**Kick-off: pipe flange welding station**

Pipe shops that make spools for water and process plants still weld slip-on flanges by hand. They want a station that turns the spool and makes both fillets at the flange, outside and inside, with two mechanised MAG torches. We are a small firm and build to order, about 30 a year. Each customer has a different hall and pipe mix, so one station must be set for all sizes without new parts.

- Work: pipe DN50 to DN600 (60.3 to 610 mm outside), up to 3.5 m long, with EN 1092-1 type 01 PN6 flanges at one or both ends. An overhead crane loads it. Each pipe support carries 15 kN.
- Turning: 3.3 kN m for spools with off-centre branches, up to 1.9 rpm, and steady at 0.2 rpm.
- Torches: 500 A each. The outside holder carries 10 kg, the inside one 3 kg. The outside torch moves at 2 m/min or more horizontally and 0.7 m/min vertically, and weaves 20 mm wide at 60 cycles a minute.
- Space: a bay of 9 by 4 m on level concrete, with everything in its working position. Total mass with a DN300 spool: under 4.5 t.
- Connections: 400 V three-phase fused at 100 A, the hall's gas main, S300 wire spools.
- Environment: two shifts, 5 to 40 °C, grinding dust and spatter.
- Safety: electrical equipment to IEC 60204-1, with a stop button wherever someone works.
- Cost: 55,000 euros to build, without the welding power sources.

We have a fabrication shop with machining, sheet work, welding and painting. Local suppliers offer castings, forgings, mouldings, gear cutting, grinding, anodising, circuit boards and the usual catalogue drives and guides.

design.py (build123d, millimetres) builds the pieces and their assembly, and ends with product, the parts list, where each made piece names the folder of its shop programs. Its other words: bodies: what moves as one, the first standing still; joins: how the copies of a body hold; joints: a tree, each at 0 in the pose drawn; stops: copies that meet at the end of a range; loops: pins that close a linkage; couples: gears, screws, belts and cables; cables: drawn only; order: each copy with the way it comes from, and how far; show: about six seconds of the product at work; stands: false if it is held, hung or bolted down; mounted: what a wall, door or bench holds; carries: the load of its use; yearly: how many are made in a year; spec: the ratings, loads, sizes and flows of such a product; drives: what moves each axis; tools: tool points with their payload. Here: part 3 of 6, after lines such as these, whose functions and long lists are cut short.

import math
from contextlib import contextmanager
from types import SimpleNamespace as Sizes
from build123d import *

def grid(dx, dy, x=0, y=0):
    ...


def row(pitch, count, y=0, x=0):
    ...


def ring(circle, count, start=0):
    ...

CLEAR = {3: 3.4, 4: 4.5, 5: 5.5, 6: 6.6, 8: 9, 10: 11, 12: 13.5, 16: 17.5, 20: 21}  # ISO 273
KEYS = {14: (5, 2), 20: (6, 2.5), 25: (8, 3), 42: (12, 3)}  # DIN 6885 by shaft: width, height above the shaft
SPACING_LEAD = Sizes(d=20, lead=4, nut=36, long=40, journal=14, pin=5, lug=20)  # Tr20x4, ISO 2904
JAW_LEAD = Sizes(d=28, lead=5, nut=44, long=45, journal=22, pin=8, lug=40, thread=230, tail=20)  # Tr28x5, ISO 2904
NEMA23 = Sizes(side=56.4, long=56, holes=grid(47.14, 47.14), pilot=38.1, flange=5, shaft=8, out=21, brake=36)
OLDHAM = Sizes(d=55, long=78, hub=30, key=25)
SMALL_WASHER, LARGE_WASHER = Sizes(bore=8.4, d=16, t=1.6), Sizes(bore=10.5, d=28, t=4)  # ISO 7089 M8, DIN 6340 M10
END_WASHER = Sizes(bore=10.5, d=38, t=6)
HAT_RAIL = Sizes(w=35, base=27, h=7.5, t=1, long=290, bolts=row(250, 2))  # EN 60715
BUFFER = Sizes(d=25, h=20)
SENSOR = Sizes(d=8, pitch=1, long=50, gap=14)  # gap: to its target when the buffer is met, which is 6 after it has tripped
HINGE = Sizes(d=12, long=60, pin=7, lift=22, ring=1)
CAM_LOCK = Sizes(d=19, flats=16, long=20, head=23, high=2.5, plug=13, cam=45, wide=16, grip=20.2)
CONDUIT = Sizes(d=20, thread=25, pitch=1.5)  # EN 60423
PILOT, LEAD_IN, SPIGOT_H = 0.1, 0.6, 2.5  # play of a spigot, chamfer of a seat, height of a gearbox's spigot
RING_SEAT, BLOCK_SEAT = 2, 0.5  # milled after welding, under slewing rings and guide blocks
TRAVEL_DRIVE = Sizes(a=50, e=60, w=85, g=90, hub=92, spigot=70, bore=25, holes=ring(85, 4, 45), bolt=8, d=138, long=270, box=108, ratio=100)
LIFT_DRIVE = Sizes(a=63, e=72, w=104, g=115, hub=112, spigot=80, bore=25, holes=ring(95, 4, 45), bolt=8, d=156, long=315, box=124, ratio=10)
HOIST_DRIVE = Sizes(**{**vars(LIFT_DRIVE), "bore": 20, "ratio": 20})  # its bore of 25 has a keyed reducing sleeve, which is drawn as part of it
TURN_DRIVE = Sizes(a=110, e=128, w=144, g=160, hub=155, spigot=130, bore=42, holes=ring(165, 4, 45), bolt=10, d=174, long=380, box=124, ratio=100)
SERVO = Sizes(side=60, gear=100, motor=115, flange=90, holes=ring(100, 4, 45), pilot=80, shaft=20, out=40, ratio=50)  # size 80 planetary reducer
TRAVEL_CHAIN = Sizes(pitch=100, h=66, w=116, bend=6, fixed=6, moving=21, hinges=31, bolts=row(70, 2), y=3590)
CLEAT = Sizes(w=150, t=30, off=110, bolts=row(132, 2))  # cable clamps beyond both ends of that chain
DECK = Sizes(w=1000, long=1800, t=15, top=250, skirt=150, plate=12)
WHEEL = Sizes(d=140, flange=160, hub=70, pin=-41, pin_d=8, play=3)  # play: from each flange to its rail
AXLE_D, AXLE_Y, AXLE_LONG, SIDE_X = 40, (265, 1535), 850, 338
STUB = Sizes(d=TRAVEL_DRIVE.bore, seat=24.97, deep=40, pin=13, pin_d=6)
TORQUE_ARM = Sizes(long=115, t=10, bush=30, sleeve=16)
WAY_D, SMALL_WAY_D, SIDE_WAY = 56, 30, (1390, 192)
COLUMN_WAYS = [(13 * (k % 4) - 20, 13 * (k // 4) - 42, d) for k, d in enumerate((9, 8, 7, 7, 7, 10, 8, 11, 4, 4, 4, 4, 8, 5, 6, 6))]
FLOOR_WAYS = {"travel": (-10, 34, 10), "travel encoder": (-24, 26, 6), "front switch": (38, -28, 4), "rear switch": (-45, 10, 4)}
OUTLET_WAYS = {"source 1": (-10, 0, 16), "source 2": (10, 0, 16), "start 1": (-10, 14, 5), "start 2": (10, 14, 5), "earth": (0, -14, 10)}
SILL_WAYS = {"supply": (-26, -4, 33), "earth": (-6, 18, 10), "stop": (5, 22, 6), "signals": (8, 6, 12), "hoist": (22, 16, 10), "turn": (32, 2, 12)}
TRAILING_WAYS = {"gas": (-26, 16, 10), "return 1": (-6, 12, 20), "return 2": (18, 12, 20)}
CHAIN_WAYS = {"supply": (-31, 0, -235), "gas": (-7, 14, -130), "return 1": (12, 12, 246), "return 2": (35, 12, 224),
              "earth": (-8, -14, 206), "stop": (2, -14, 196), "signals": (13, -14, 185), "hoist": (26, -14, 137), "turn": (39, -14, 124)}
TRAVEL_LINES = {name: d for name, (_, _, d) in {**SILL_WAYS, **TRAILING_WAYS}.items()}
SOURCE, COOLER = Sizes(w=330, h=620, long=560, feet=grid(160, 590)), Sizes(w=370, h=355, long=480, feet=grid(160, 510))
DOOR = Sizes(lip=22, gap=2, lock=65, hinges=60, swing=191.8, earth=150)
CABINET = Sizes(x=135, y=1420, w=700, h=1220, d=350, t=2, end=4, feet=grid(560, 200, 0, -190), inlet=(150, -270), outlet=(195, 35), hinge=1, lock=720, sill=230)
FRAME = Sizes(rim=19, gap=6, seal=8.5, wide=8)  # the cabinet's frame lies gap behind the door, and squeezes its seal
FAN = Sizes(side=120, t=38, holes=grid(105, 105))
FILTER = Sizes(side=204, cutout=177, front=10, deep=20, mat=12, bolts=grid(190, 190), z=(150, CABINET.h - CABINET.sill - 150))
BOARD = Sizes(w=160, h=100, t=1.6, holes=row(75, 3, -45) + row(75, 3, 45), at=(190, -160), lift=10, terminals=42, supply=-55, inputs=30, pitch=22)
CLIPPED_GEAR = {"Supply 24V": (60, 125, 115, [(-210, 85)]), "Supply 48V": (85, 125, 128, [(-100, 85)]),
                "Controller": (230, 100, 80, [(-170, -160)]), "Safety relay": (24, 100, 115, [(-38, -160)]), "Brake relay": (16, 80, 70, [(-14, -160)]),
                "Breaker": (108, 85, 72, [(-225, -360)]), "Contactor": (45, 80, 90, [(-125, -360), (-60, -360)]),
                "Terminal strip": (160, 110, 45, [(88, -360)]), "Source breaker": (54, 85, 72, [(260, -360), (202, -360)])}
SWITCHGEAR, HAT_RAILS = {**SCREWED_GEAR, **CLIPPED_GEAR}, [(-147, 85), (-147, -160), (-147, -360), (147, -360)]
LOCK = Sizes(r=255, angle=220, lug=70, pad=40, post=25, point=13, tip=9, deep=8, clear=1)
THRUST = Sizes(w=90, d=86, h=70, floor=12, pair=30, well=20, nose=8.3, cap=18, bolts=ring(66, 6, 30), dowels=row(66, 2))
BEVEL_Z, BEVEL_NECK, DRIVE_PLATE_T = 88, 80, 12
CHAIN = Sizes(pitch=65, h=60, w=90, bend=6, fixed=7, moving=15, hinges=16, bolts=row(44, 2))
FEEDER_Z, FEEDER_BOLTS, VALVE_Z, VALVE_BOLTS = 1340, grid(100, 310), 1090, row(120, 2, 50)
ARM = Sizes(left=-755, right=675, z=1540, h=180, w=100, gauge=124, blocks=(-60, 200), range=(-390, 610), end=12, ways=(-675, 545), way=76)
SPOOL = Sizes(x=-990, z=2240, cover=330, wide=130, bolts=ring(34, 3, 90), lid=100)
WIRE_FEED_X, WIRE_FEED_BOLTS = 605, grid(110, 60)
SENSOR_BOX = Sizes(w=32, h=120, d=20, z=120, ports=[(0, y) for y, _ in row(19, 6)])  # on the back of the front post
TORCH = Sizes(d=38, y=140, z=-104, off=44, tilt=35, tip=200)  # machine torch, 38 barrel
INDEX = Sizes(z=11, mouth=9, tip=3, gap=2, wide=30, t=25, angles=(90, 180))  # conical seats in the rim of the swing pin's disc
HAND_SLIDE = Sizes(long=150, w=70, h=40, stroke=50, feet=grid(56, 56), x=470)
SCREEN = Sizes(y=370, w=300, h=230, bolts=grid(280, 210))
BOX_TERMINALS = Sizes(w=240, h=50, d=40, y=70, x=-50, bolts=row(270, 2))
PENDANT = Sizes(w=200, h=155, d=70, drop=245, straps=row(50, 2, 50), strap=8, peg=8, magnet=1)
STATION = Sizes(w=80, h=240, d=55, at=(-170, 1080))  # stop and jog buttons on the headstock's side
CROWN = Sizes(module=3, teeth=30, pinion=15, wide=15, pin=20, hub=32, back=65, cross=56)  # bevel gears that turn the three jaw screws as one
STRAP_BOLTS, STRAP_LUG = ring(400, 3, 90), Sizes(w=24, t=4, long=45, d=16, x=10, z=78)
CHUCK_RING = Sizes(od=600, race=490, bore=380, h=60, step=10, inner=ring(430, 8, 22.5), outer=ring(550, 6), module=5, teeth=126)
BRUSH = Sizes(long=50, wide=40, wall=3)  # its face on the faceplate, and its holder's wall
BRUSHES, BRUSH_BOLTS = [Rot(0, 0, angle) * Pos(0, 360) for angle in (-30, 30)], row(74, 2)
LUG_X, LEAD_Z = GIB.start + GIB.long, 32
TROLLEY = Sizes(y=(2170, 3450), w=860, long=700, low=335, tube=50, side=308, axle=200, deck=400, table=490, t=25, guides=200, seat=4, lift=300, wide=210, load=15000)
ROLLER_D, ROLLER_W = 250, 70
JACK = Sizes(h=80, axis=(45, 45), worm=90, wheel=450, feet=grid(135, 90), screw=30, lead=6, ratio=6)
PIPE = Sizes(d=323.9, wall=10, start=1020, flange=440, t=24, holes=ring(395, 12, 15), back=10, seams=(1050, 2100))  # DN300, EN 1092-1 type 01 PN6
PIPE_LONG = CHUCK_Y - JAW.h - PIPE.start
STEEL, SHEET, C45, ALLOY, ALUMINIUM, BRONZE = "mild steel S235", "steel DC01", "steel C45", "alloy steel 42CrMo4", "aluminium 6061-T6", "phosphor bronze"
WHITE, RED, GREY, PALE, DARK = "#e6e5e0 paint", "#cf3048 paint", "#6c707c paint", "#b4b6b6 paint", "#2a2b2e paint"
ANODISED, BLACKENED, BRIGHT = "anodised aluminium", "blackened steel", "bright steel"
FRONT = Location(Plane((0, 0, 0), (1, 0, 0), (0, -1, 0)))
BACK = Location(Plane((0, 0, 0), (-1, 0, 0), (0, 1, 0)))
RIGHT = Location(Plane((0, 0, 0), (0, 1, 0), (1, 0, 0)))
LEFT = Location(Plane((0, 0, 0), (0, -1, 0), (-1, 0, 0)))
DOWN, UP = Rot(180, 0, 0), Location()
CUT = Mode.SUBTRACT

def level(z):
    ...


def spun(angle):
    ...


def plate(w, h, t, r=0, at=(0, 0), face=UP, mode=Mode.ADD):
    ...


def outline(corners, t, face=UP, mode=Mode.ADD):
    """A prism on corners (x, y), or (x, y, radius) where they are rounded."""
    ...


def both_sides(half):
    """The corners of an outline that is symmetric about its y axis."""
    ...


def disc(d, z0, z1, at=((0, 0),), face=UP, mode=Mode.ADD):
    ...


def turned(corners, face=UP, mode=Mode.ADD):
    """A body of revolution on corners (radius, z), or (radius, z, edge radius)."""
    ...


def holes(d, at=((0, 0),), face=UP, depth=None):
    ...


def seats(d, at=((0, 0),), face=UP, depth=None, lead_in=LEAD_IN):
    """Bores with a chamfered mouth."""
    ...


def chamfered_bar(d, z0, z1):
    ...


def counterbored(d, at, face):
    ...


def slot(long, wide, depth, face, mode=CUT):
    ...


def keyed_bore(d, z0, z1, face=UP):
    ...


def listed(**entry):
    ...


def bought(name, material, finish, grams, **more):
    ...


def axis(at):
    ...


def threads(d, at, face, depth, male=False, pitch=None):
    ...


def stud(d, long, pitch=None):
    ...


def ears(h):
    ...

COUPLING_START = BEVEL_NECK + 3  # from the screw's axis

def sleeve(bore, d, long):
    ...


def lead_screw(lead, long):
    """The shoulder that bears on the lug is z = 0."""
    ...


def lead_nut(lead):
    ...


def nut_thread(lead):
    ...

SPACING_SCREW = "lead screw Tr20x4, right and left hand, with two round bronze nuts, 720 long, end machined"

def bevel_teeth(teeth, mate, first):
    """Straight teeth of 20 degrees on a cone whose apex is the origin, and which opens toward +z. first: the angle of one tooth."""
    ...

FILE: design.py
@bought("straight bevel gear, module 3, 30 teeth, for 15, hardened, bored 20", C45, BLACKENED, 520)
def make_crown_wheel():
    with BuildPart() as p:
        bevel_teeth(CROWN.teeth, CROWN.pinion, 0)
        disc(80, LEAD_Z - 6, LEAD_Z)
        holes(CROWN.pin + 0.06)
    return p.part


@bought("straight bevel gear, module 3, 15 teeth, for 30, hardened, bored 20", C45, BLACKENED, 160)
def make_bevel_pinion():
    with BuildPart() as p:
        bevel_teeth(CROWN.pinion, CROWN.teeth, 90)
        disc(CROWN.hub, CROWN.back - 20, CROWN.back)
        holes(JAW_LEAD.tail)
        holes(JAW_LEAD.pin, face=level(CROWN.cross) * FRONT)
    return p.part


@bought(SPACING_SCREW, C45, BRIGHT, 1500, threads=stud(SPACING_LEAD.d, 2 * LUG_X, SPACING_LEAD.lead))
def make_spacing_screw():
    with BuildPart() as p:
        lead_screw(SPACING_LEAD, 2 * LUG_X)
    return p.part


@bought(SPACING_SCREW, BRONZE, "bronze", 250, threads=nut_thread(SPACING_LEAD))
def make_spacing_nut():
    return lead_nut(SPACING_LEAD)


SCREW_JACK = "worm gearbox screw jack 25 kN, 6 to 1, self-locking lead screw Tr30x6, stroke 300"
JACK_INPUT = Pos(JACK.axis[0], 0, JACK.axis[1]) * BACK


@bought(SCREW_JACK, "cast iron", DARK, 5500)
def make_jack_housing():
    with BuildPart() as p:
        plate(165, 120, 15, 10)
        disc(90, 0, JACK.h)
        disc(46, -34, 34, face=JACK_INPUT)
        holes(JACK.screw + 0.2)
        disc(51.2, 24.9, 65.1, mode=CUT)
        disc(38.4, -25.1, 25.1, face=JACK_INPUT, mode=CUT)
        disc(SPACING_LEAD.journal + 0.1, 0, 60, face=JACK_INPUT, mode=CUT)
        holes(CLEAR[10], JACK.feet)
    return p.part


@bought(SCREW_JACK, C45, BRIGHT, 2000, threads=threads(12, [(0, 0)], UP, 26))
def make_jack_spindle():
    collar = -TROLLEY.lift - TROLLEY.table + TROLLEY.deck
    with BuildPart() as p:
        disc(JACK.screw, collar, 0)
        disc(JACK.screw + 10, collar - 6, collar)  # stop collar
        holes(12, depth=26)
    return p.part


@bought(SCREW_JACK, BRONZE, "bronze", 470)
def make_jack_worm_wheel():  # it is the spindle's nut
    with BuildPart() as p:
        disc(51, 25, 65)
        holes(JACK.screw + 0.1)
    return p.part


@bought(SCREW_JACK, C45, BRIGHT, 700)
def make_jack_worm():
    with BuildPart() as p:
        disc(38, -25, 25)
        disc(SPACING_LEAD.journal - 0.05, 0, JACK.worm)
        holes(SPACING_LEAD.pin, face=level(JACK.worm - 15) * FRONT)
    return p.part


ROLLER = "polyurethane wheel 250 x 70 on iron core, with two ball bearings, bore 20, 15 kN"


@bought(ROLLER, "cast iron", "#7a2c30 rubber", 9500)
def make_roller():
    r, w = ROLLER_D / 2, ROLLER_W / 2 - 2
    with BuildPart() as p:
        turned([(16.05, -w), (38, -w), (42, -7), (r - 30, -7), (r - 26, -w), (r, -w, 5), (r, w, 5), (r - 26, w), (r - 30, 7), (42, 7), (38, w), (16.05, w)])
        disc(40.1, -25.05, 25.05, mode=CUT)
    return p.part


@bought(ROLLER, "bearing steel", BRIGHT, 400)
def make_roller_sleeve():
    with BuildPart() as p:
        disc(32, -ROLLER_W / 2, ROLLER_W / 2)
        disc(40, -25, 25)
        holes(20.1)
    return p.part


def handwheel(d):
    rim = d / 2 - 11
    with BuildPart() as p:
        disc(30, 0, 38)
        turned([(rim - 11, 23, 10), (rim + 11, 23, 10), (rim + 11, 45, 10), (rim - 11, 45, 10)])
        for angle in (0, 120, 240):
            plate(rim - 10, 16, 9, at=(rim / 2 + 5, 0), face=level(28) * spun(90 + angle))
        turned([(0, 0), (6, 0), (6, 25), (12, 65), (12, 90, 8), (0, 90)], Pos(0, rim, 34))
        holes(SPACING_LEAD.journal + 0.02)
        disc(SPACING_LEAD.pin, -16, 16, face=level(15) * FRONT, mode=CUT)
    return p.part


@bought("spoked handwheel DIN 950, 200, bore 14, with revolving handle", "cast iron", "#6b655a paint", 2000)
def make_handwheel():  # the rollers are set to the pipe's size before it is laid on them
    return handwheel(200)


@bought("spoked handwheel DIN 950, 250, bore 14, with revolving handle", "cast iron", "#6b655a paint", 2800)
def make_jack_wheel():
    return handwheel(250)


# ================================================================ bought: drives. A gearmotor's output is z; its motor lies toward -x
def worm_axis(g):
    """z runs from the worm's middle out through the motor; y points to the terminal box."""
    return Pos(0, -g.a) * LEFT


def worm_housing(g):
    worm, low = 0.22 * g.a, -1.6 * g.a
    with BuildPart() as p:
        outline(both_sides([(g.e, low, 8), (g.e, g.e, 0.4 * g.e)]), g.w - 12, level(6 - g.w / 2))
        plate(1.4 * g.e, 1.4 * g.e, g.w, 0.3 * g.e, face=level(-g.w / 2))
        for k in range(3):  # cooling ribs
            plate(1.7 * g.e, 5, g.w - 2, at=(0, low + 10 + 0.22 * g.a * k), face=level(1 - g.w / 2))
        chamfered_bar(g.spigot, -g.w / 2 - SPIGOT_H, g.w / 2 + SPIGOT_H)
        disc(0.5 * g.d, 0, g.g, face=worm_axis(g))
        disc(g.w - 2, g.g - 12, g.g, face=worm_axis(g))
        holes(g.bore + 15.2)
        disc(2 * (g.a - worm) + 2, -0.2 * g.w - 0.1, 0.2 * g.w + 0.1, mode=CUT)
        disc(2 * worm + 0.2, -0.7 * g.e, g.g, face=worm_axis(g), mode=CUT)
        for face in (UP, DOWN):
            holes(g.bolt, g.holes, face * level(g.w / 2), 2 * g.bolt)
    return p.part


def housing_threads(g):
    return [t for face in (UP, DOWN) for t in threads(g.bolt, g.holes, face * level(g.w / 2), 2 * g.bolt)]


def worm_wheel(g):
    with BuildPart() as p:
        disc(g.bore + 15, -g.hub / 2, g.hub / 2)
        disc(1.56 * g.a - 1, -0.2 * g.w, 0.2 * g.w)
        for face in (UP, DOWN):
            seats(g.bore, face=face * level(g.hub / 2), lead_in=1.6)
        keyed_bore(g.bore, -g.hub / 2, g.hub / 2)
    return p.part


def motor_stator(g):
    """Finned frame, terminal box, and the cowl over brake, encoder and fan; the flange is z = 0."""
    r, cowl = g.d / 2, 0.62 * g.long
    with BuildPart() as p:
        turned([(0, 0), (g.w / 2 - 1, 0), (g.w / 2 - 1, 14), (r - 4, 30), (r - 4, 45), (r - 10, 45), (r - 10, cowl), (r, cowl), (r, g.long, 0.4 * r), (0, g.long)])
        for angle in range(0, 180, 20):
            plate(g.d - 2, 4, cowl - 45, face=level(45) * spun(angle))
        plate(0.55 * g.d, 0.55 * g.d, g.box, 8, (0, (cowl + 45) / 2), BACK)
        disc(0.44 * g.a + 0.2, 0, 45, mode=CUT)
        disc(r + 1, 44.9, cowl, mode=CUT)
        disc(g.d - 8, cowl + 4, g.long - 0.4 * r, mode=CUT)
        disc(58, cowl + 28, cowl + 44)  # hollow-shaft encoder on its stay
        plate(g.d - 6, 12, 2, face=level(cowl + 28))
        disc(20.2, cowl, cowl + 44, mode=CUT)
        lid = Pos(0, g.box, (cowl + 45) / 2) * BACK
        disc(8, 0, 2.5, grid(0.55 * g.d - 16, 0.55 * g.d - 16), lid)
        plate(0.3 * g.d, 0.36 * g.d, 0.5, 2, face=lid)  # rating plate
        holes(14, ring(0.8 * r, 8), level(g.long), 0.4 * r)  # air inlet
    return p.part


def motor_rotor(g):
    """Worm, cage rotor, brake disc and fan on one shaft."""
    cowl = 0.62 * g.long
    with BuildPart() as p:
        disc(0.44 * g.a, -g.g - 0.7 * g.e + 0.1, 45)
        disc(g.d / 2, 45, cowl - 0.1)
        disc(20, cowl - 1, cowl + 60)
        disc(0.6 * g.d, cowl + 12, cowl + 20)
        disc(0.8 * g.d, cowl + 50, cowl + 62)
    return p.part


def gearmotor(g, power):
    return f"worm gearbox {g.a:03d}, {g.ratio} to 1, oil-filled, with brake motor {power} 400 V 1400 rpm and encoder"


TRAVEL_UNIT, LIFT_UNIT, HOIST_UNIT = gearmotor(TRAVEL_DRIVE, "0.37 kW"), gearmotor(LIFT_DRIVE, "0.75 kW"), gearmotor(HOIST_DRIVE, "0.75 kW")
TURN_UNIT = gearmotor(TURN_DRIVE, "1.5 kW")


@bought(TRAVEL_UNIT, "aluminium", WHITE, 2400, threads=housing_threads(TRAVEL_DRIVE))
def make_travel_gearbox():
    return worm_housing(TRAVEL_DRIVE)


@bought(TRAVEL_UNIT, BRONZE, "bronze", 900)
def make_travel_worm_wheel():
    return worm_wheel(TRAVEL_DRIVE)


@bought(TRAVEL_UNIT, "aluminium", PALE, 6200)
def make_travel_motor():
    return motor_stator(TRAVEL_DRIVE)


@bought(TRAVEL_UNIT, C45, BRIGHT, 2600)
def make_travel_rotor():
    return motor_rotor(TRAVEL_DRIVE)


@bought(LIFT_UNIT, "aluminium", WHITE, 4200, threads=housing_threads(LIFT_DRIVE))
def make_lift_gearbox():
    return worm_housing(LIFT_DRIVE)


@bought(LIFT_UNIT, BRONZE, "bronze", 1600)
def make_lift_worm_wheel():
    return worm_wheel(LIFT_DRIVE)


@bought(LIFT_UNIT, "aluminium", PALE, 9500)
def make_lift_motor():
    return motor_stator(LIFT_DRIVE)


@bought(LIFT_UNIT, C45, BRIGHT, 4200)
def make_lift_rotor():
    return motor_rotor(LIFT_DRIVE)


@bought(HOIST_UNIT, "aluminium", WHITE, 4200, threads=housing_threads(HOIST_DRIVE))
def make_hoist_gearbox():
    return worm_housing(HOIST_DRIVE)


@bought(HOIST_UNIT, BRONZE, "bronze", 1600)
def make_hoist_worm_wheel():
    return worm_wheel(HOIST_DRIVE)


@bought(HOIST_UNIT, "aluminium", PALE, 9500)
def make_hoist_motor():
    return motor_stator(HOIST_DRIVE)


@bought(HOIST_UNIT, C45, BRIGHT, 4200)
def make_hoist_rotor():
    return motor_rotor(HOIST_DRIVE)


@bought(TURN_UNIT, "cast iron", WHITE, 25000, threads=housing_threads(TURN_DRIVE))
def make_turn_gearbox():
    return worm_housing(TURN_DRIVE)


@bought(TURN_UNIT, BRONZE, "bronze", 8000)
def make_turn_worm_wheel():
    return worm_wheel(TURN_DRIVE)


@bought(TURN_UNIT, "aluminium", PALE, 14500)
def make_turn_motor():
    return motor_stator(TURN_DRIVE)


@bought(TURN_UNIT, C45, BRIGHT, 7500)
def make_turn_rotor():
    return motor_rotor(TURN_DRIVE)


BEVEL_BOX = "bevel gearbox 1 to 1, keyed shaft 25 and hollow shaft 20, 100 N m"
BEVEL_INPUT = level(BEVEL_Z) * FRONT


def bevel_gear(hub, long, play=0.0, face=UP, mode=Mode.ADD):
    """A mitre gear's cone and hub; the cone's apex is the origin."""
    turned([(0, 20 - play), (19.6 + 8 * play, 20 - play), (31.6 + 8 * play, 32), (31.6 + 8 * play, 36 + play), (hub / 2 + play, 36 + play), (hub / 2 + play, long), (0, long)], face, mode)


@bought(BEVEL_BOX, "aluminium", WHITE, 3000, threads=threads(8, LIFT_DRIVE.holes, DOWN, 16))
def make_bevel_housing():
    with BuildPart() as p:
        plate(THRUST.w, THRUST.d, BEVEL_Z + 45, 8)
        chamfered_bar(LIFT_DRIVE.spigot, -SPIGOT_H, 1)
        disc(36, -SPIGOT_H, 0, mode=CUT)
        disc(60, 0, BEVEL_NECK, face=BEVEL_INPUT)
        bevel_gear(40, BEVEL_NECK, 0.1, BEVEL_INPUT, CUT)
        bevel_gear(35, BEVEL_Z, 0.1, level(BEVEL_Z) * DOWN, CUT)
        disc(26, 0, BEVEL_Z, mode=CUT)
        holes(8, LIFT_DRIVE.holes, DOWN, 16)
    return p.part


@bought(BEVEL_BOX, C45, BRIGHT, 500)
def make_bevel_input():
    with BuildPart() as p:
        bevel_gear(40, BEVEL_NECK)
        chamfered_bar(LIFT_DRIVE.bore, 40, COUPLING_START + OLDHAM.hub)
        slot(OLDHAM.key, 8, 7, Pos(LIFT_DRIVE.bore / 2 + KEYS[25][1], 0, COUPLING_START + OLDHAM.hub / 2 - 1) * RIGHT, Mode.ADD)
    return p.part


@bought(BEVEL_BOX, C45, BRIGHT, 500)
def make_bevel_output():
    with BuildPart() as p:
        bevel_gear(35, BEVEL_Z)
        keyed_bore(20, 20, BEVEL_Z)
    return p.part


@bought("Oldham coupling 55 x 78 with clamp hubs, keyed bores 25, 100 N m, takes 2 of offset", C45, BLACKENED, 950)
def make_lift_coupling():
    with BuildPart() as p:
        for face in (UP, level(OLDHAM.long) * DOWN):
            disc(OLDHAM.d, 0, OLDHAM.hub + 1, face=face)
            keyed_bore(LIFT_DRIVE.bore, 0, OLDHAM.hub + 1, face)
        disc(OLDHAM.d - 2, OLDHAM.hub + 1, OLDHAM.long - OLDHAM.hub - 1)
    return p.part


ARM_SERVO = "AC servo motor 400 W 230 V, 1.27 N m, with encoder and planetary reducer 50 to 1"


@bought(ARM_SERVO, C45, DARK, 2300)
def make_arm_reducer():
    with BuildPart() as p:
        plate(SERVO.flange, SERVO.flange, 8, 5)
        disc(SERVO.pilot, -3, SERVO.gear)
        holes(SERVO.shaft + 0.1)
        disc(61, 19.9, 80, mode=CUT)
        holes(CLEAR[6], SERVO.holes)
    return p.part


@bought(ARM_SERVO, C45, BRIGHT, 900)
def make_arm_output():
    with BuildPart() as p:
        disc(SERVO.shaft, -SERVO.out, 20)
        disc(60, 20, 79.9)  # planet carrier
        holes(12, face=level(80), depth=25)
        slot(28, KEYS[SERVO.shaft][0], 6, Pos(0, SERVO.shaft / 2 + KEYS[SERVO.shaft][1], -22) * BACK, Mode.ADD)
    return p.part


@bought(ARM_SERVO, "aluminium", DARK, 950)
def make_arm_motor():
    with BuildPart() as p:
        plate(SERVO.side, SERVO.side, SERVO.motor - 25, 8)
        disc(11.1, 0, 12, mode=CUT)
        disc(31, 11.9, 75.1, mode=CUT)
    return p.part


@bought(ARM_SERVO, "aluminium", "aluminium", 100)
def make_arm_encoder():
    with BuildPart() as p:
        turned([(0, 0), (28, 0), (28, 25, 6), (0, 25)])
    return p.part


@bought(ARM_SERVO, C45, BRIGHT, 350)
def make_arm_rotor():
    with BuildPart() as p:
        disc(11, -42, 12)
        disc(30, 12, 75)
    return p.part


STEPPER = "hybrid stepping motor, 57 face, shaft 8, 2.8 A, 1.2 N m"
BRAKED_STEPPER = STEPPER + ", with spring brake 24 V 2 N m"


def stepper_stator(brake=0):
    with BuildPart() as p:
        plate(NEMA23.side, NEMA23.side, NEMA23.long, 4)
        for x, y in grid(NEMA23.side, NEMA23.side):
            plate(20, 20, NEMA23.long, 4, (x, y), level(NEMA23.flange), CUT)
        disc(NEMA23.pilot, -1.6, 0)
        disc(48, NEMA23.flange, NEMA23.long + brake)
        holes(5.1, NEMA23.holes)
        disc(NEMA23.shaft + 0.1, -2, 10, mode=CUT)
        disc(26.4, 9.9, 42.1, mode=CUT)
    return p.part


def stepper_shaft():
    with BuildPart() as p:
        disc(NEMA23.shaft, -NEMA23.out, 10)
        disc(26, 10, 42)
        plate(1, 8, 15, at=(4, 0), face=level(-NEMA23.out), mode=CUT)
    return p.part


@bought(STEPPER, STEEL, "black paint", 560)
def make_stepper():
    return stepper_stator()


@bought(STEPPER, STEEL, BRIGHT, 140)
def make_stepper_rotor():
    return stepper_shaft()


@bought(BRAKED_STEPPER, STEEL, "black paint", 960)
def make_braked_stepper():
    return stepper_stator(NEMA23.brake)


@bought(BRAKED_STEPPER, STEEL, BRIGHT, 160)
def make_braked_stepper_rotor():
    return stepper_shaft()


@bought("flexible clamp coupling 8 x 8, 25 x 30", "aluminium", "aluminium", 32)
def make_coupling():
    return sleeve(8, 25, 30)


# ================================================================ bought: drag chain
def anchor_face(chain):
    return Pos(chain.pitch / 2, 4 - chain.h / 2) * BACK * spun(90)


def chain_link(chain, anchor):
    """Forked cheeks at the origin, pins a pitch along x; it bends toward +y."""
    half, pitch = chain.w / 2, chain.pitch
    with BuildPart() as p:
        for side in (UP, DOWN):
            disc(chain.h, half - 4, half, face=side)
            disc(chain.h, half - 8.2, half - 4.2, [(pitch, 0)], side)
            plate(pitch / 2 + 1, chain.h, 4, at=(pitch / 4 + 0.5, 0), face=side * level(half - 4))
            plate(pitch / 2 + 1, chain.h, 4, at=(0.75 * pitch - 0.5, 0), face=side * level(half - 8.2))
            plate(2, chain.h, 2, at=(pitch / 2, 0), face=side * level(half - 5))
            disc(22, half - 5, half + 1, [(pitch, 0)], side)
            disc(22.2, half - 4, half, face=side, mode=CUT)
        for s in (-1,) if anchor else (-1, 1):
            plate(24, 4, chain.w - 17, at=(pitch / 2, s * (chain.h / 2 - 2)), face=level(8.5 - half))
            plate(10, 4, chain.w - 12, at=(pitch / 2 + 5, s * (chain.h / 2 - 2)), face=level(6 - half))
        if anchor:
            holes(CLEAR[6], chain.bolts, anchor_face(chain))
    return p.part


DRAG_CHAIN, LONG_CHAIN = "drag chain 50 x 75, pitch 65, radius 125, openable", "drag chain 58 x 100, pitch 100, radius 185, openable"


@bought(DRAG_CHAIN, "PA6-GF30", "black plastic", 85)
def make_chain_link():
    return chain_link(CHAIN, False)


@bought(DRAG_CHAIN, "PA6-GF30", "black plastic", 75)
def make_chain_anchor():
    return chain_link(CHAIN, True)


@bought(LONG_CHAIN, "PA6-GF30", "black plastic", 150)
def make_travel_link():
    return chain_link(TRAVEL_CHAIN, False)


@bought(LONG_CHAIN, "PA6-GF30", "black plastic", 135)
def make_travel_anchor():
    return chain_link(TRAVEL_CHAIN, True)


CLEAT_H = TRAVEL_CHAIN.h + 4

@bought("stacked strain relief clamp for nine lines, 150 wide", "PA6", "black plastic", 260)
def make_cable_clamp():
    with BuildPart() as p:
        plate(CLEAT.w, CLEAT.t, CLEAT_H, 4)
        holes(CLEAR[6], CLEAT.bolts)
        for name, (x, z, _) in CHAIN_WAYS.items():
            holes(TRAVEL_LINES[name], [(x, TRAVEL_CHAIN.h / 2 + z)], FRONT)
    return p.part


# ================================================================ bought: welding kit
def kit_case(kit):
    plate(kit.w - 50, kit.long + 56, 4, 6)
    outline(both_sides([(kit.w / 2, 4), (kit.w / 2, kit.h, 14)]), kit.long, Pos(0, kit.long / 2) * FRONT)
    holes(CLEAR[8], kit.feet)
    for k in range(6):  # louvres
        plate(kit.w - 90, 8, 3, at=(0, 50 + 22 * k), face=Pos(0, kit.long / 2 - 3) * BACK, mode=CUT)


@bought("MAG power source 500 A, 400 V three-phase 24 kVA", SHEET, "#8d8c88 paint", 52000)
def make_power_source():
    with BuildPart() as p:
        kit_case(SOURCE)
        disc(36, 0, 22, row(110, 3, 70), Pos(0, -SOURCE.long / 2) * FRONT)  # plus, control and minus sockets
        for y in (-200, 200):  # carrying handles
            outline(both_sides([(90, 645), (90, 620), (110, 620), (110, 665, 14)]), 24, Pos(0, y + 12) * FRONT)
    return p.part


@bought("torch water cooler 10 l, 230 V 300 W", SHEET, "#9c2432 paint", 22000)
def make_cooler():  # it slides out sideways between the rack's legs
    with BuildPart() as p:
        kit_case(COOLER)
    return p.part


SPOOL_COVER = "spool cover D300 with braked hub 52 and clip-on lid"


@bought(SPOOL_COVER, "PP", "#3f414b plastic", 1400, threads=threads(6, SPOOL.bolts, level(18), 18))
def make_spool_cover():
    r = SPOOL.cover / 2
    with BuildPart() as p:
        turned([(0, 0), (r, 0, 8), (r, SPOOL.lid), (0, SPOOL.lid)])
        outline([(60, -120), (r + 15, -50, 20), (r + 15, r - 110), (r + 55, r - 95, 10), (r + 55, r - 15, 10), (60, r - 15)], 70, level(30))  # wire outlet
        disc(SPOOL.cover - 14, 12, SPOOL.wide - 12, mode=CUT)
        disc(8, 60, r + 60, face=Pos(0, r - 50, SPOOL.wide / 2) * RIGHT, mode=CUT)
        disc(52, 0, SPOOL.wide - 13)
        disc(90, 0, 15)
        holes(6, SPOOL.bolts, level(18), 18)
    return p.part


@bought(SPOOL_COVER, "PP", "#3f414b plastic", 500)
def make_spool_lid():
    r = SPOOL.cover / 2
    with BuildPart() as p:
        turned([(r - 7, SPOOL.lid), (r, SPOOL.lid), (r, SPOOL.wide, 14), (0, SPOOL.wide), (0, SPOOL.wide - 12), (r - 7, SPOOL.wide - 12)])
        disc(90, SPOOL.wide - 13, SPOOL.wide - 12)  # keeps the spool on the hub
    return p.part


@bought("spool S300, EN ISO 544, with 15 kg of filler G3Si1 1.2", "mild steel", "copper", 15800)
def make_wire_spool():
    with BuildPart() as p:
        turned([(26.1, 0), (150, 0), (150, 5), (135, 5), (135, 97), (150, 97), (150, 102), (26.1, 102)])
    return p.part


@bought("four-roll wire feed unit 24 V 90 W, on insulating foot", "aluminium", PALE, 4500)
def make_wire_feeder():
    with BuildPart() as p:
        plate(130, 80, 10, 5)
        plate(90, 76, 130, 8)
        disc(56, 130, 270, [(15, 0)])  # motor
        disc(32, 0, 14, grid(42, 36, 0, 75), Pos(0, -38) * FRONT)  # feed rolls
        disc(16, 130, 195, [(-33, -22)])  # pressure knob
        disc(24, -62, 62, face=level(75) * RIGHT)  # wire inlet and torch socket
        holes(CLEAR[6], WIRE_FEED_BOLTS)
    return p.part


@bought("enclosed wire feeder for a spool outside it, 24 V 90 W, with tube guard", SHEET, "#d8d3c8 paint", 14000)
def make_inside_feeder():
    with BuildPart() as p:
        plate(130, 334, 4, 6)
        plate(180, 270, 270, 10, face=level(4))
        with BuildLine() as guard:
            FilletPolyline((-85, 125, 200), (-85, 125, 305), (-85, -130, 320), (85, -130, 320), (85, 125, 305), (85, 125, 200), radius=32)
        with BuildSketch(Plane((-85, 125, 200))):
            Circle(9)
        sweep(path=guard.wire())
        disc(30, 274, 296, [(-45, 95), (-45, 15), (5, 50), (48, 50)])  # dials
        disc(16, 274, 284, [(50, -20)])  # inching button
        for y in (-65, -95):
            plate(120, 12, 3, at=(0, y), face=level(271), mode=CUT)
        holes(CLEAR[6], FEEDER_BOLTS)
    return p.part


@bought("shielding gas block: flowmeter, two solenoid valves 24 V 8 W, stop cock", "aluminium", PALE, 2400)
def make_gas_block():
    with BuildPart() as p:
        plate(145, 130, 4, 6, (0, 5))
        plate(96, 120, 110, 6, face=level(4))
        disc(44, -62, 100, [(30, 135), (-35, 135)], FRONT)
        disc(24, 0, 170, face=Pos(0, -75, 135) * LEFT)
        plate(60, 34, 10, 4, (-150, -75), level(145))
        holes(CLEAR[6], VALVE_BOLTS)
    return p.part


@bought("water-cooled MAG machine torch 500 A, insulated barrel 38", "brass", "#3a3632 plastic", 1300)
def make_torch():
    r, tip = TORCH.d / 2, -TORCH.tip
    with BuildPart() as p:
        turned([(0, tip), (0.8, tip), (0.8, tip + 18), (9, tip + 18), (13, tip + 45), (13, tip + 90), (9, tip + 90), (9, tip + 120), (r, tip + 135), (r, 70), (13, 110), (0, 110)])
    return p.part


INSIDE_NECK = [(0, 0, 60), (0, 0, 165), (-20, -174, 210), (-153, -252, 139)]


@bought("water-cooled MAG swan-neck torch 500 A, insulated barrel 38", "brass", "#7d7268 plastic", 1600)
def make_inside_torch():
    tip, way = Vector(INSIDE_NECK[-1]), (Vector(INSIDE_NECK[-1]) - Vector(INSIDE_NECK[-2])).normalized()
    with BuildPart() as p:
        with BuildLine() as neck:
            FilletPolyline(*INSIDE_NECK[:-1], tip - way * 80, radius=50)
        with BuildSketch(Plane(INSIDE_NECK[0])):
            Circle(9)
        sweep(path=neck.wire())
        turned([(0, -90), (13, -90), (TORCH.d / 2, -55), (TORCH.d / 2, 55), (11, 70), (0, 70)])
        turned([(0, 0), (0.8, 0), (0.8, 18), (9, 18), (13, 45), (13, 90), (0, 90)], Location(Plane(tip, z_dir=-way)))
    return p.part


@bought("weld return brush 600 A, copper-graphite, in sprung, insulated holder", "brass", "brass", 1190)
def make_earth_brush():
    with BuildPart() as p:
        plate(90, 30, 6, 4)
        plate(BRUSH.long + 2 * BRUSH.wall, BRUSH.wide + 2 * BRUSH.wall, CHUCK_RING.h - 12)
        plate(BRUSH.long, BRUSH.wide, CHUCK_RING.h - RING_SEAT)
        holes(CLEAR[6], BRUSH_BOLTS)
    return p.part


@bought("tubular cable lug 70 mm2, M10", "copper", "tin", 40)
def make_cable_lug():
    with BuildPart() as p:
        plate(STRAP_LUG.w + 12, STRAP_LUG.w, STRAP_LUG.t, 6, (6, 0))
        disc(STRAP_LUG.d + 1, 16, STRAP_LUG.long, face=level(STRAP_LUG.d / 2 + 1) * RIGHT)
        holes(10.5)
    return p.part


@bought("workpiece: pipe DN300 x 10 with two tacked slip-on flanges PN6", STEEL, "#d9cfba paint", 252000, prop=True)
def make_pipe():
    r = PIPE.d / 2
    with BuildPart() as p:
        disc(PIPE.d, 0, PIPE_LONG - 2 * PIPE.back)
        holes(PIPE.d - 2 * PIPE.wall)
        for z in PIPE.seams:  # girth seams, with their root run only
            turned([(r + 1, z - 6), (r + 1, z + 6), (r - 5, z + 2), (r - 5, z - 2)], mode=CUT)
    return p.part


@bought("workpiece: pipe DN300 x 10 with two tacked slip-on flanges PN6", STEEL, "#5d5955 paint", 12200, prop=True)
def make_pipe_flange():
    with BuildPart() as p:
        disc(PIPE.flange, 0, PIPE.t)
        holes(PIPE.d + 0.4)
        holes(22, PIPE.holes)
    return p.part


# ================================================================ bought: electrics
def switchgear(name):
    w, h, deep, _ = SWITCHGEAR[name]
    with BuildPart() as p:
        plate(w, h, 0.7 * deep, 2)
        plate(w, 0.7 * h, deep, 2)  # terminals lie on the steps above and below
        if name in CLIPPED_GEAR:
            plate(w, h, 3, mode=CUT)
            plate(w, HAT_RAIL.w - 1, HAT_RAIL.h, mode=CUT)
            plate(w, HAT_RAIL.w, HAT_RAIL.t, face=level(HAT_RAIL.h) * DOWN, mode=CUT)  # its sprung catch lies behind the rail's brim
        else:
            plate(min(w, 40), h + 30, 3, 3)
            holes(CLEAR[4], ears(h))
    return p.part


@bought(f"top-hat rail 35 x 7.5, EN 60715, {HAT_RAIL.long} long", STEEL, "zinc steel", 100)
def make_hat_rail():
    brim, base, h, t = HAT_RAIL.w / 2, HAT_RAIL.base / 2, HAT_RAIL.h, HAT_RAIL.t
    with BuildPart() as p:
        outline(both_sides([(base, 0), (base, h - t), (brim, h - t), (brim, h), (base - t, h), (base - t, t)]), HAT_RAIL.long, Pos(-HAT_RAIL.long / 2, 0) * RIGHT)
        holes(CLEAR[4], HAT_RAIL.bolts)
    return p.part


@bought("frequency inverter 400 V 1.5 kW 4.1 A, with brake output and safe torque off", "PC-ABS V0", "#3a3d42 plastic", 1500)
def make_inverter():
    return switchgear("Inverter")


@bought("servo drive 230 V 400 W, 2.8 A, 8.4 A peak", "PC-ABS V0", "#3a3d42 plastic", 1000)
def make_servo_drive():
    return switchgear("Servo drive")


@bought("stepper driver 20 to 50 V, 4.2 A", "PC-ABS V0", "#26282b plastic", 280)
def make_stepper_driver():
    return switchgear("Stepper driver")


@bought("enclosed power supply 24 V 240 W, 10 A", "PC-ABS V0", "#b9bcc0 plastic", 1000)
def make_supply_24v():
    return switchgear("Supply 24V")


@bought("enclosed power supply 48 V 480 W, 10 A", "PC-ABS V0", "#b9bcc0 plastic", 1500)
def make_supply_48v():
    return switchgear("Supply 48V")


@bought("PLC 24 V, 48 inputs, 24 outputs, four pulse axes, four encoder counters, RS-485", "PC-ABS V0", "#595e66 plastic", 900)
def make_controller():
    return switchgear("Controller")


@bought("two-channel safety relay 24 V, 3 NO", "PC-ABS V0", "#e0b81c plastic", 200)
def make_safety_relay():
    return switchgear("Safety relay")


@bought("interface relay, coil 24 V, contact 6 A, with freewheel diode", "PC-ABS V0", "#3c6ea8 plastic", 70)
def make_brake_relay():
    return switchgear("Brake relay")


@bought("circuit breaker block 400 V, three poles of 16 A and three single poles of 10 A", "PC-ABS V0", "#e8e8e4 plastic", 800)
def make_breaker():
    return switchgear("Breaker")


@bought("circuit breaker 400 V, three poles, 40 A, curve D", "PC-ABS V0", "#e8e8e4 plastic", 400)
def make_source_breaker():
    return switchgear("Source breaker")


@bought("contactor 400 V 18 A, coil 24 V", "PC-ABS V0", "#d5d5d0 plastic", 400)
def make_contactor():
    return switchgear("Contactor")


@bought("terminal strip, 20 ways with earth bar, 100 A", "PC-ABS V0", "#9a9ea3 plastic", 600)
def make_terminal_strip():
    return switchgear("Terminal strip")


@bought("axial fan 120 x 38, 24 V 7 W, 190 m3/h", "PBT-GF30", "black plastic", 260)
def make_cabinet_fan():
    with BuildPart() as p:
        plate(FAN.side, FAN.side, FAN.t, 6)
        holes(FAN.side - 5)
        disc(48, 0, FAN.t - 2)
        for k in range(7):
            plate(38, 30, 2, at=(39, 0), face=level(FAN.t / 2) * spun(360 * k / 7) * Rot(45, 0, 0))
        holes(CLEAR[4], FAN.holes)
    return p.part


@bought("finger guard for a fan of 120", "PA6", "black plastic", 20)
def make_fan_guard():
    with BuildPart() as p:
        plate(FAN.side, FAN.side, 2, 6)
        for d in range(FAN.side - 5, 40, -16):
            disc(d, 0, 2, mode=CUT)
            disc(d - 12, 0, 2)
        for angle in (45, 135):
            plate(FAN.side, 4, 2, face=spun(angle))
        holes(CLEAR[4], FAN.holes)
    return p.part


DOOR_FILTER, MAT_SIDE, MAT_AT = "cabinet filter 204 for a fan of 120, IP54, with mat and clip-on louvres", FILTER.cutout - 9, level(-4)


@bought(DOOR_FILTER, "ABS V0", "#c5c7c4 plastic", 240, threads=threads(4, FILTER.bolts, UP, 9) + threads(4, FAN.holes, level(FILTER.deep), 11))
def make_filter_frame():
    with BuildPart() as p:
        plate(FILTER.side, FILTER.side, FILTER.front, 6, face=DOWN)
        plate(FILTER.cutout - 1, FILTER.cutout - 1, FILTER.deep, 2)
        plate(MAT_SIDE, MAT_SIDE, FILTER.deep, face=MAT_AT * level(FILTER.mat) * DOWN, mode=CUT)
        holes(FAN.side - 5)
        holes(4, FILTER.bolts, UP, 9)
        holes(4, FAN.holes, level(FILTER.deep), 11)
    return p.part


@bought(DOOR_FILTER, "open-cell foam", "white foam", 10)
def make_filter_mat():
    with BuildPart() as p:
        plate(MAT_SIDE, MAT_SIDE, FILTER.mat, face=MAT_AT)
    return p.part


@bought(DOOR_FILTER, "ABS V0", "#c5c7c4 plastic", 70)
def make_filter_grille():
    with BuildPart() as p:
        plate(MAT_SIDE, MAT_SIDE, 8, face=MAT_AT * DOWN)
        for y, _ in row(14, 11):
            plate(MAT_SIDE - 16, 9, 8, at=(0, y), face=MAT_AT * DOWN, mode=CUT)
    return p.part


@bought("self-adhesive door seal 8 x 8.5, closed-cell EPDM", "foam", "black foam", 30)
def make_door_seal():
    high = CABINET.h - CABINET.sill - DOOR.gap
    with BuildPart() as p:
        for rim, mode in ((FRAME.rim - FRAME.wide, Mode.ADD), (FRAME.rim, CUT)):
            plate(CABINET.w - 2 * rim, high - 2 * rim, FRAME.seal, 4, (0, high / 2), mode=mode)
    return p.part


@bought("passive sensor box, six M8 sockets and a trunk cable, 24 V", "PA6", "#d9b520 plastic", 110)
def make_sensor_box():
    with BuildPart() as p:
        plate(SENSOR_BOX.w, SENSOR_BOX.h + 30, 3, 3)
        plate(SENSOR_BOX.w, SENSOR_BOX.h, SENSOR_BOX.d, 3)
        disc(10, 0, SENSOR_BOX.d + 8, SENSOR_BOX.ports)
        holes(CLEAR[4], ears(SENSOR_BOX.h))
    return p.part


@bought("terminal strip on its rail, 40 ways with earth terminal, 24 V 10 A", "PC-ABS V0", "#9a9ea3 plastic", 380)
def make_box_terminals():
    with BuildPart() as p:
        plate(BOX_TERMINALS.w + 55, 30, 2, 3)
        plate(BOX_TERMINALS.w, BOX_TERMINALS.h, BOX_TERMINALS.d, 2)
        holes(CLEAR[6], BOX_TERMINALS.bolts)
    return p.part


@bought("control station with emergency stop, two opening contacts, and four hold-to-run jog buttons, 24 V 2 A", "PC", "yellow plastic", 520)
def make_chuck_station():
    with BuildPart() as p:
        plate(STATION.w / 2, STATION.h + 30, 3, 3)
        plate(STATION.w, STATION.h, STATION.d, 8)
        disc(29, 0, STATION.d + 10, [(0, y) for y, _ in row(40, 4, x=-32)])
        turned([(0, 0), (15, 0), (15, 18), (20, 18), (20, 32, 6), (0, 32)], Pos(0, (STATION.h - STATION.w) / 2, STATION.d))
        holes(CLEAR[4], ears(STATION.h))
    return p.part


@bought("weld-on earth stud M6 x 16, with ring terminal and serrated nut", STEEL, "copper", 9)
def make_earth_stud():
    with BuildPart() as p:
        disc(13, 0, 5)
        hexagon(10, 5, 11)
        disc(6, 0, 16)
    return p.part


def grommet(hole, wall, ways=()):
    """ways: place and diameter of each cable that its head grips, seen from behind; without any it is open."""
    r = hole / 2 + 0.2
    with BuildPart() as p:
        turned([(r - 2, -wall - 2), (r + 3, -wall - 2), (r + 3, -wall), (r, -wall), (r, 0), (r + 3, 0), (r + 3, 2), (r - 2, 2)])
        if ways:
            disc(hole + 6, 1, 8)
        for x, y, d in ways:
            holes(d, [(-x, y)])
    return p.part


@bought("split multi-way cable grommet with strain relief, for a hole of 110", "rubber EPDM", "black rubber", 100)
def make_grommet():
    return grommet(110, CABINET.end + DECK.t, [(x, -y, d) for x, y, d in (*COLUMN_WAYS, *FLOOR_WAYS.values())])


@bought("split multi-way cable grommet with strain relief, for a hole of 96", "rubber EPDM", "black rubber", 70)
def make_trailing_grommet():
    return grommet(96, DECK.plate, TRAILING_WAYS.values())


@bought("split multi-way cable grommet with strain relief, for a hole of 96 in sheet", "rubber EPDM", "black rubber", 60)
def make_sill_grommet():
    return grommet(96, CABINET.t, SILL_WAYS.values())


@bought("split multi-way cable grommet with strain relief, for a hole of 50", "rubber EPDM", "black rubber", 20)
def make_small_grommet():
    return grommet(50, CABINET.t, OUTLET_WAYS.values())


@bought(f"open cable grommet for a hole of {ARM.way}", "rubber EPDM", "black rubber", 9)
def make_arm_grommet():
    return grommet(ARM.way, 5)


@bought(f"open cable grommet for a hole of {WAY_D}", "rubber EPDM", "black rubber", 6)
def make_post_grommet():
    return grommet(WAY_D, 4)


def sleeve_grommet(hole):
    r = hole / 2
    with BuildPart() as p:
        turned([(r - 2, -20), (r - 0.5, -20), (r + 0.3, -17), (r + 0.3, 0), (r + 3, 0), (r + 3, 2), (r - 2, 2)])
    return p.part


@bought(f"push-in sleeve grommet for a hole of {WAY_D}", "rubber EPDM", "black rubber", 11)
def make_sleeve_grommet():
    return sleeve_grommet(WAY_D)


@bought(f"push-in sleeve grommet for a hole of {SMALL_WAY_D}", "rubber EPDM", "black rubber", 6)
def make_small_sleeve_grommet():
    return sleeve_grommet(SMALL_WAY_D)


@bought("conduit fitting M25 x 1.5, grips a conduit of 20", "PA6", "black plastic", 20, threads=stud(CONDUIT.thread, 12, CONDUIT.pitch))
def make_conduit_gland():
    with BuildPart() as p:
        turned([(0, -12), (CONDUIT.thread / 2, -12), (CONDUIT.thread / 2, 0), (15, 0), (15, 22, 3), (0, 22)])
        hexagon(32, 0, 8)
        holes(CONDUIT.d)
    return p.part


@bought("touch panel 10 inch, 24 V 10 W", "ABS", "#30343a plastic", 1300, threads=threads(4, SCREEN.bolts, DOWN, 9))
def make_screen():
    with BuildPart() as p:
        plate(SCREEN.w, SCREEN.h, 11, 6)
        plate(SCREEN.w - 42, SCREEN.h - 42, 40, 3, face=level(-40))
        plate(222, 134, 1, face=level(10), mode=CUT)
        holes(4, SCREEN.bolts, DOWN, 9)
    return p.part


@bought("remote pendant with jog keys and stop button, 24 V, with two hanging pegs in pot magnets", "ABS", "#efeeea plastic", 900)
def make_pendant():
    with BuildPart() as p:
        plate(PENDANT.w, PENDANT.h, PENDANT.d, 10)
        fillet(p.edges().group_by(Axis.Z)[-1], 4)
        disc(22, -8, 0, row(42, 4, -5) + row(42, 3, -48, -21))  # keys
        disc(36, -22, 0, [(63, -48)])
        disc(22, -PENDANT.magnet, 0, PENDANT.straps)
        disc(PENDANT.peg, -PENDANT.strap - 6, 0, PENDANT.straps)
        corners = grid(PENDANT.w - 26, PENDANT.h - 26)  # the screws of its back
        holes(10, corners, level(PENDANT.d), 4)
        disc(7, PENDANT.d - 4, PENDANT.d - 1.5, corners)
    return p.part


PANEL_THREAD = stud(22, 16, 1)


@bought("short-body start button, 22 hole, 24 V 1 A", "PA6", "green plastic", 40, threads=PANEL_THREAD)
def make_push_button():
    with BuildPart() as p:
        turned([(0, -45), (9, -45), (9, -16), (11, -16), (11, 0), (15, 0), (15, 10, 2), (0, 10)])
    return p.part


@bought("short-body mushroom emergency stop, 22 hole, 24 V 2 A, two opening contacts", "PA6", "red plastic", 70, threads=PANEL_THREAD)
def make_stop_button():
    with BuildPart() as p:
        turned([(0, -45), (9, -45), (9, -16), (11, -16), (11, 0), (15, 0), (15, 18), (20, 18), (20, 32, 6), (0, 32)])
    return p.part


MAIN_SWITCH = "lockable main switch 400 V 100 A, three poles, 22 mm centre fixing"


@bought(MAIN_SWITCH, "PA6", "yellow plastic", 100, threads=PANEL_THREAD)
def make_main_switch():
    with BuildPart() as p:
        turned([(0, -60), (10, -60), (10, -16), (11, -16), (11, 0), (0, 0)])
        plate(66, 66, 8, 6)
        plate(14, 56, 34, 5)
    return p.part


@bought(MAIN_SWITCH, "PA6", "grey plastic", 350)
def make_main_switch_block():
    with BuildPart() as p:
        plate(72, 90, 65, 3, face=level(-90))
        holes(20, face=level(-25), depth=35)
    return p.part


@bought("panel nut M22 x 1", "PA6", "black plastic", 4, threads=threads(22, [(0, 0)], level(7), 7, pitch=1))
def make_panel_nut():
    return hexagon_nut(22, 27, 7)


@bought("optical limit switch M8 x 1, fixed range 20, 24 V, PNP NC", "brass", "nickel", 20, threads=stud(SENSOR.d, SENSOR.long, SENSOR.pitch))
def make_limit_switch():
    with BuildPart() as p:
        disc(SENSOR.d, -SENSOR.long, 0)
    return p.part


@listed(bought="ISO4035 M8x1")
def make_switch_nut():
    return hexagon_nut(SENSOR.d, 13, 4)


@bought("hexagon standoff M3 x 10, male and female", "brass", "brass", 2, threads=stud(3, 5) + threads(3, [(0, 0)], level(BOARD.lift), 7))
def make_standoff():
    with BuildPart() as p:
        with BuildSketch():
            RegularPolygon(2.75, 6, major_radius=False)
        extrude(amount=BOARD.lift)
        disc(3, -5, 0)
        holes(3, face=level(BOARD.lift), depth=7)
    return p.part


# ================================================================ bought: hand slides, hinges, locks, knobs, buffers, keys, pins and fasteners
HAND_UNIT = "manual torch slide, stroke 50, with self-locking lead screw and knob"


@bought(HAND_UNIT, "aluminium", "aluminium", 600)
def make_hand_slide():
    room = HAND_SLIDE.w + HAND_SLIDE.stroke
    with BuildPart() as p:
        plate(HAND_SLIDE.long, HAND_SLIDE.w, HAND_SLIDE.h - 4)
        plate(room, HAND_SLIDE.w, HAND_SLIDE.h, face=level(14), mode=CUT)
        outline(both_sides([(12, 14), (18, 24)]), room, Pos(-room / 2, 0) * RIGHT)  # dovetail
        turned([(0, 0), (6, 0), (6, 8), (16, 8), (16, 28, 3), (0, 28)], Pos(HAND_SLIDE.long / 2, 0, 19) * RIGHT)
        counterbored(5, HAND_SLIDE.feet, level(14))
    return p.part


@bought(HAND_UNIT, "aluminium", "aluminium", 280, threads=threads(5, HAND_SLIDE.feet, level(HAND_SLIDE.h), 12))
def make_hand_table():
    with BuildPart() as p:
        plate(HAND_SLIDE.w, HAND_SLIDE.w, HAND_SLIDE.h - 14.05, face=level(14.05))
        outline(both_sides([(12.1, 14), (18.2, 24.1)]), HAND_SLIDE.w, Pos(-HAND_SLIDE.w / 2, 0) * RIGHT, CUT)
        holes(5, HAND_SLIDE.feet, level(HAND_SLIDE.h), 12)
    return p.part


@bought("tommy screw M16 x 90, with cone point", STEEL, RED, 300, threads=threads(16, [(0, 0)], level(85), 85 - LOCK.deep, True))
def make_slew_lock():  # its cone draws the column to its place, and holds it there without play
    with BuildPart() as p:
        turned([(0, 0), (LOCK.tip / 2, 0), (LOCK.point / 2, LOCK.deep), (8, LOCK.deep), (8, 90), (12, 90), (12, 125), (0, 125)])
        disc(14, -75, 35, face=level(112) * RIGHT)
    return p.part


BULLET_HINGE, DOOR_LOCK = "weld-on bullet hinge 12 x 60, 30 kg a pair", "cam lock 19 x 20, cam 45, 2 keys, keyed alike"
HINGE_UP, HINGE_DOWN = level(HINGE.d / 2) * BACK, level(HINGE.d / 2) * FRONT


def hinge_half(face):
    turned([(0, HINGE.ring / 2), (HINGE.d / 2, HINGE.ring / 2), (HINGE.d / 2, HINGE.long / 2, 0.36 * HINGE.d), (0, HINGE.long / 2)], face)
    plate(6, 24, 1, at=(0, 13 * axis(face)[1]))  # the seat of its seam


@bought(BULLET_HINGE, STEEL, PALE, 31.8)
def make_lower_hinge_half():
    r = HINGE.pin / 2
    with BuildPart() as p:
        hinge_half(HINGE_DOWN)
        turned([(0, -HINGE.ring), (r, -HINGE.ring), (r, HINGE.lift - 1), (r - 1, HINGE.lift), (0, HINGE.lift)], HINGE_UP)
    return p.part


@bought(BULLET_HINGE, STEEL, PALE, 18.6)
def make_upper_hinge_half():
    with BuildPart() as p:
        hinge_half(HINGE_UP)
        disc(HINGE.pin + 0.2, 0, HINGE.lift + 1, face=HINGE_UP, mode=CUT)
    return p.part


@bought(BULLET_HINGE, "brass", "brass", 0.63)
def make_hinge_ring():
    with BuildPart() as p:
        disc(HINGE.d, 0.02 - HINGE.ring / 2, HINGE.ring / 2 - 0.02, face=HINGE_UP)
        holes(HINGE.pin + 0.2, face=HINGE_UP)
    return p.part


@bought(DOOR_LOCK, "zinc die-cast", "chrome", 20.8, threads=stud(CAM_LOCK.d, CAM_LOCK.long, 1))
def make_cam_lock_barrel():
    r = CAM_LOCK.head / 2
    with BuildPart() as p:
        disc(CAM_LOCK.d, -CAM_LOCK.long, 0)
        plate(CAM_LOCK.head, CAM_LOCK.flats, CAM_LOCK.long, face=DOWN, mode=Mode.INTERSECT)
        turned([(0, 0), (r, 0), (r, CAM_LOCK.high - 1), (r - 1, CAM_LOCK.high), (0, CAM_LOCK.high)])
        holes(CAM_LOCK.plug + 0.1)
    return p.part


@bought(DOOR_LOCK, "zinc die-cast, with a zinc steel cam", "zinc steel", 28)
def make_cam_lock_plug():
    half = CAM_LOCK.wide / 2
    with BuildPart() as p:
        disc(CAM_LOCK.plug, -CAM_LOCK.grip, CAM_LOCK.high)
        plate(2.3, 7.8, 16.5, face=level(CAM_LOCK.high) * DOWN, mode=CUT)  # keyway
        disc(CAM_LOCK.wide, -CAM_LOCK.grip - 2, -CAM_LOCK.grip)
        outline([(0, -half), (CAM_LOCK.cam, -half, 3), (CAM_LOCK.cam, half, 3), (0, half)], 2, level(-CAM_LOCK.grip - 2))
        hexagon(8, -CAM_LOCK.grip - 5.5, -CAM_LOCK.grip - 2)
    return p.part


@bought(DOOR_LOCK, "zinc steel", "zinc steel", 3.2, threads=threads(CAM_LOCK.d, [(0, 0)], level(-2), 3, pitch=1))
def make_cam_lock_nut():
    with BuildPart() as p:
        hexagon(22, -5, -2)
        holes(CAM_LOCK.d + 0.1)
    return p.part


@bought("star knob 63 with stud M10 x 40", "PA6", "black plastic", 70, threads=threads(10, [(0, 0)], level(40), 40, True))
def make_star_knob():
    with BuildPart() as p:
        turned([(0, 0), (5, 0), (5, 40), (12, 40), (12, 55), (31.5, 58), (31.5, 74, 5), (0, 74)])
        disc(22, 50, 75, ring(72, 6), mode=CUT)
    return p.part


@bought("star knob 50 with stud M10 x 50, cone point", "PA6", "black plastic", 60, threads=threads(10, [(0, 0)], level(50), 46, True))
def make_index_knob():
    with BuildPart() as p:
        turned([(0, 0), (INDEX.tip / 2, 0), (5, 5 - INDEX.tip / 2), (5, 50), (10, 50), (10, 64), (25, 67), (25, 80, 4), (0, 80)])
        disc(18, 60, 81, ring(58, 6), mode=CUT)
    return p.part


@bought("rubber buffer 25 x 20, stud M6", "rubber", "black rubber", 20, threads=stud(6, 10))
def make_buffer():
    with BuildPart() as p:
        turned([(0, -10), (3, -10), (3, 0), (BUFFER.d / 2, 0), (BUFFER.d / 2, BUFFER.h, 2), (0, BUFFER.h)])
    return p.part


@bought("rubber buffer 15 x 15, stud M4", "rubber", "black rubber", 5, threads=stud(4, 8))
def make_small_buffer():
    with BuildPart() as p:
        turned([(0, -8), (2, -8), (2, 0), (7.5, 0), (7.5, 15, 1), (0, 15)])
    return p.part


RUBBER_BUSH = "bonded rubber bush 10 x 30 x 16"


@bought(RUBBER_BUSH, "rubber NR", "black rubber", 7)
def make_torque_bush():
    return sleeve(TORQUE_ARM.sleeve, TORQUE_ARM.bush + 0.1, TORQUE_ARM.t)


@bought(RUBBER_BUSH, STEEL, "zinc steel", 15)
def make_torque_sleeve():
    return sleeve(10.2, TORQUE_ARM.sleeve, TORQUE_ARM.sleeve)


def parallel_key(shaft, high, long):
    wide, proud = KEYS[shaft]
    with BuildPart() as p:
        slot(long, wide, high, level(proud), Mode.ADD)
    return p.part


@bought("parallel key DIN 6885 A 6 x 6 x 50", C45, BRIGHT, 14)
def make_screw_key():
    return parallel_key(20, 6, 50)


@bought("parallel key DIN 6885 A 8 x 7 x 25", C45, BRIGHT, 10)
def make_coupling_key():
    return parallel_key(25, 7, OLDHAM.key)


@bought("parallel key DIN 6885 A 8 x 7 x 40", C45, BRIGHT, 17)
def make_axle_key():
    return parallel_key(25, 7, 40)


@bought("parallel key DIN 6885 A 12 x 8 x 90", C45, BRIGHT, 66)
def make_pinion_key():
    return parallel_key(42, 8, 90)


def spring_pin(d, long):
    with BuildPart() as p:
        disc(d, -long / 2, long / 2)
        holes(0.6 * d)
    return p.part


@bought("spring pin ISO 8752 8 x 70", "spring steel", BLACKENED, 17)
def make_wheel_pin():
    return spring_pin(WHEEL.pin_d, WHEEL.hub)


@bought("spring pin ISO 8752 6 x 40", "spring steel", BLACKENED, 5.6)
def make_stub_pin():
    return spring_pin(STUB.pin_d, AXLE_D)


@bought("spring pin ISO 8752 8 x 32", "spring steel", BLACKENED, 8)
def make_jaw_pin():
    return spring_pin(JAW_LEAD.pin, 32)


@bought("spring pin ISO 8752 5 x 30", "spring steel", BLACKENED, 3)
def make_hub_pin():
    return spring_pin(5, 30)


def dowel(d, long):
    with BuildPart() as p:
        disc(d, 0, long)
        chamfer(p.edges().filter_by(GeomType.CIRCLE), 0.5)
    return p.part


@bought("hardened dowel pin 12 m6 x 60, steel, ISO 8734", "hardened steel, 60 HRC", "ground steel", 53)
def make_boom_stop_pin():
    return dowel(12, 60)


@listed(bought="ISO2338 12x28")
def make_stop_pin():
    return dowel(12, 28)


@listed(bought="ISO2338 8x14")
def make_swivel_pin():
    return dowel(8, 14)


@listed(bought="ISO2338 8x20")
def make_dowel():
    return dowel(8, 20)


@listed(bought="ISO2338 20x40")
def make_crown_pin():
    return dowel(CROWN.pin, 40)


@listed(bought="ISO7089 M8")
def make_washer_m8():
    return sleeve(SMALL_WASHER.bore, SMALL_WASHER.d, SMALL_WASHER.t)


@bought("shaft end washer 10.5 x 38 x 6", C45, BLACKENED, 49)
def make_end_washer():
    return sleeve(END_WASHER.bore, END_WASHER.d, END_WASHER.t)


@bought("heavy washer DIN 6340, 10.5 x 28 x 4", C45, BLACKENED, 17)
def make_large_washer():
    return sleeve(LARGE_WASHER.bore, LARGE_WASHER.d, LARGE_WASHER.t)


HEADS = {3: (5.5, 2.5), 4: (7, 3), 5: (8.5, 4), 6: (10, 5), 8: (13, 6), 10: (16, 8), 12: (18, 10), 16: (24, 14), 20: (30, 17)}  # head or hexagon, key


def hexagon(flats, z0, z1, mode=Mode.ADD):
    outline(ring(flats / math.cos(math.pi / 6), 6), z1 - z0, level(z0), mode)


def cap_screw(d, long):
    with BuildPart() as p:
        disc(d, -long, 0)
        disc(HEADS[d][0], 0, d)
        hexagon(HEADS[d][1], 0.45 * d, d, CUT)
    return p.part


def hexagon_bolt(d, long):
    with BuildPart() as p:
        disc(d, -long, 0)
        hexagon(HEADS[d][0], 0, 0.64 * d)
    return p.part


def set_screw(d, long):
    with BuildPart() as p:
        disc(d, -long, 0)
        hexagon(d / 2, -d / 2, 0, CUT)
    return p.part


def hexagon_nut(d, flats, high):
    with BuildPart() as p:
        hexagon(flats, 0, high)
        holes(d)
    return p.part


@listed(bought="ISO7040 M20")
def make_nut_m20():
    with BuildPart() as p:
        hexagon(30, 0, 18)
        disc(28, 18, 24)  # holds the nylon ring
        holes(20)
    return p.part


@listed(bought="ISO4017 M8x12", finish=BLACKENED)
def make_bolt_m8x12():
    return hexagon_bolt(8, 12)


@listed(bought="ISO4017 M8x25", finish=BLACKENED)
def make_bolt_m8x25():
    return hexagon_bolt(8, 25)


@listed(bought="ISO4017 M10x20", finish=BLACKENED)
def make_bolt_m10x20():
    return hexagon_bolt(10, 20)


@listed(bought="ISO4017 M10x25", finish=BLACKENED)
def make_bolt_m10x25():
    return hexagon_bolt(10, 25)


@listed(bought="ISO4017 M10x60", finish=BLACKENED)
def make_bolt_m10x60():
    return hexagon_bolt(10, 60)


@listed(bought="ISO4017 M20x120", finish=BLACKENED)
def make_bolt_m20x120():
    return hexagon_bolt(20, 120)


@listed(bought="ISO4762 M3x6", finish=BLACKENED)
def make_screw_m3x6():
    return cap_screw(3, 6)


@listed(bought="ISO4762 M4x8", finish=BLACKENED)
def make_screw_m4x8():
    return cap_screw(4, 8)


@listed(bought="ISO4762 M4x10", finish=BLACKENED)
def make_screw_m4x10():
    return cap_screw(4, 10)


@listed(bought="ISO4762 M4x16", finish=BLACKENED)
def make_screw_m4x16():
    return cap_screw(4, 16)


@listed(bought="ISO4762 M4x20", finish=BLACKENED)
def make_screw_m4x20():
    return cap_screw(4, 20)


@listed(bought="ISO4762 M4x50", finish=BLACKENED)
def make_screw_m4x50():
    return cap_screw(4, 50)


@listed(bought="ISO4762 M4x60", finish=BLACKENED)
def make_screw_m4x60():
    return cap_screw(4, 60)


@listed(bought="ISO4762 M5x8", finish=BLACKENED)
def make_screw_m5x8():
    return cap_screw(5, 8)


@listed(bought="ISO4762 M5x16", finish=BLACKENED)
def make_screw_m5x16():
    return cap_screw(5, 16)


@listed(bought="ISO4762 M5x20", finish=BLACKENED)
def make_screw_m5x20():
    return cap_screw(5, 20)


@listed(bought="ISO4762 M5x30", finish=BLACKENED)
def make_screw_m5x30():
    return cap_screw(5, 30)


@listed(bought="ISO4762 M5x40", finish=BLACKENED)
def make_screw_m5x40():
    return cap_screw(5, 40)


@listed(bought="ISO4762 M6x12", finish=BLACKENED)
def make_screw_m6x12():
    return cap_screw(6, 12)


@listed(bought="ISO4762 M6x16", finish=BLACKENED)
def make_screw_m6x16():
    return cap_screw(6, 16)


@listed(bought="ISO4762 M6x20", finish=BLACKENED)
def make_screw_m6x20():
    return cap_screw(6, 20)


@listed(bought="ISO4762 M6x25", finish=BLACKENED)
def make_screw_m6x25():
    return cap_screw(6, 25)


@listed(bought="ISO4762 M6x30", finish=BLACKENED)
def make_screw_m6x30():
    return cap_screw(6, 30)


@listed(bought="ISO4762 M6x60", finish=BLACKENED)
def make_screw_m6x60():
    return cap_screw(6, 60)
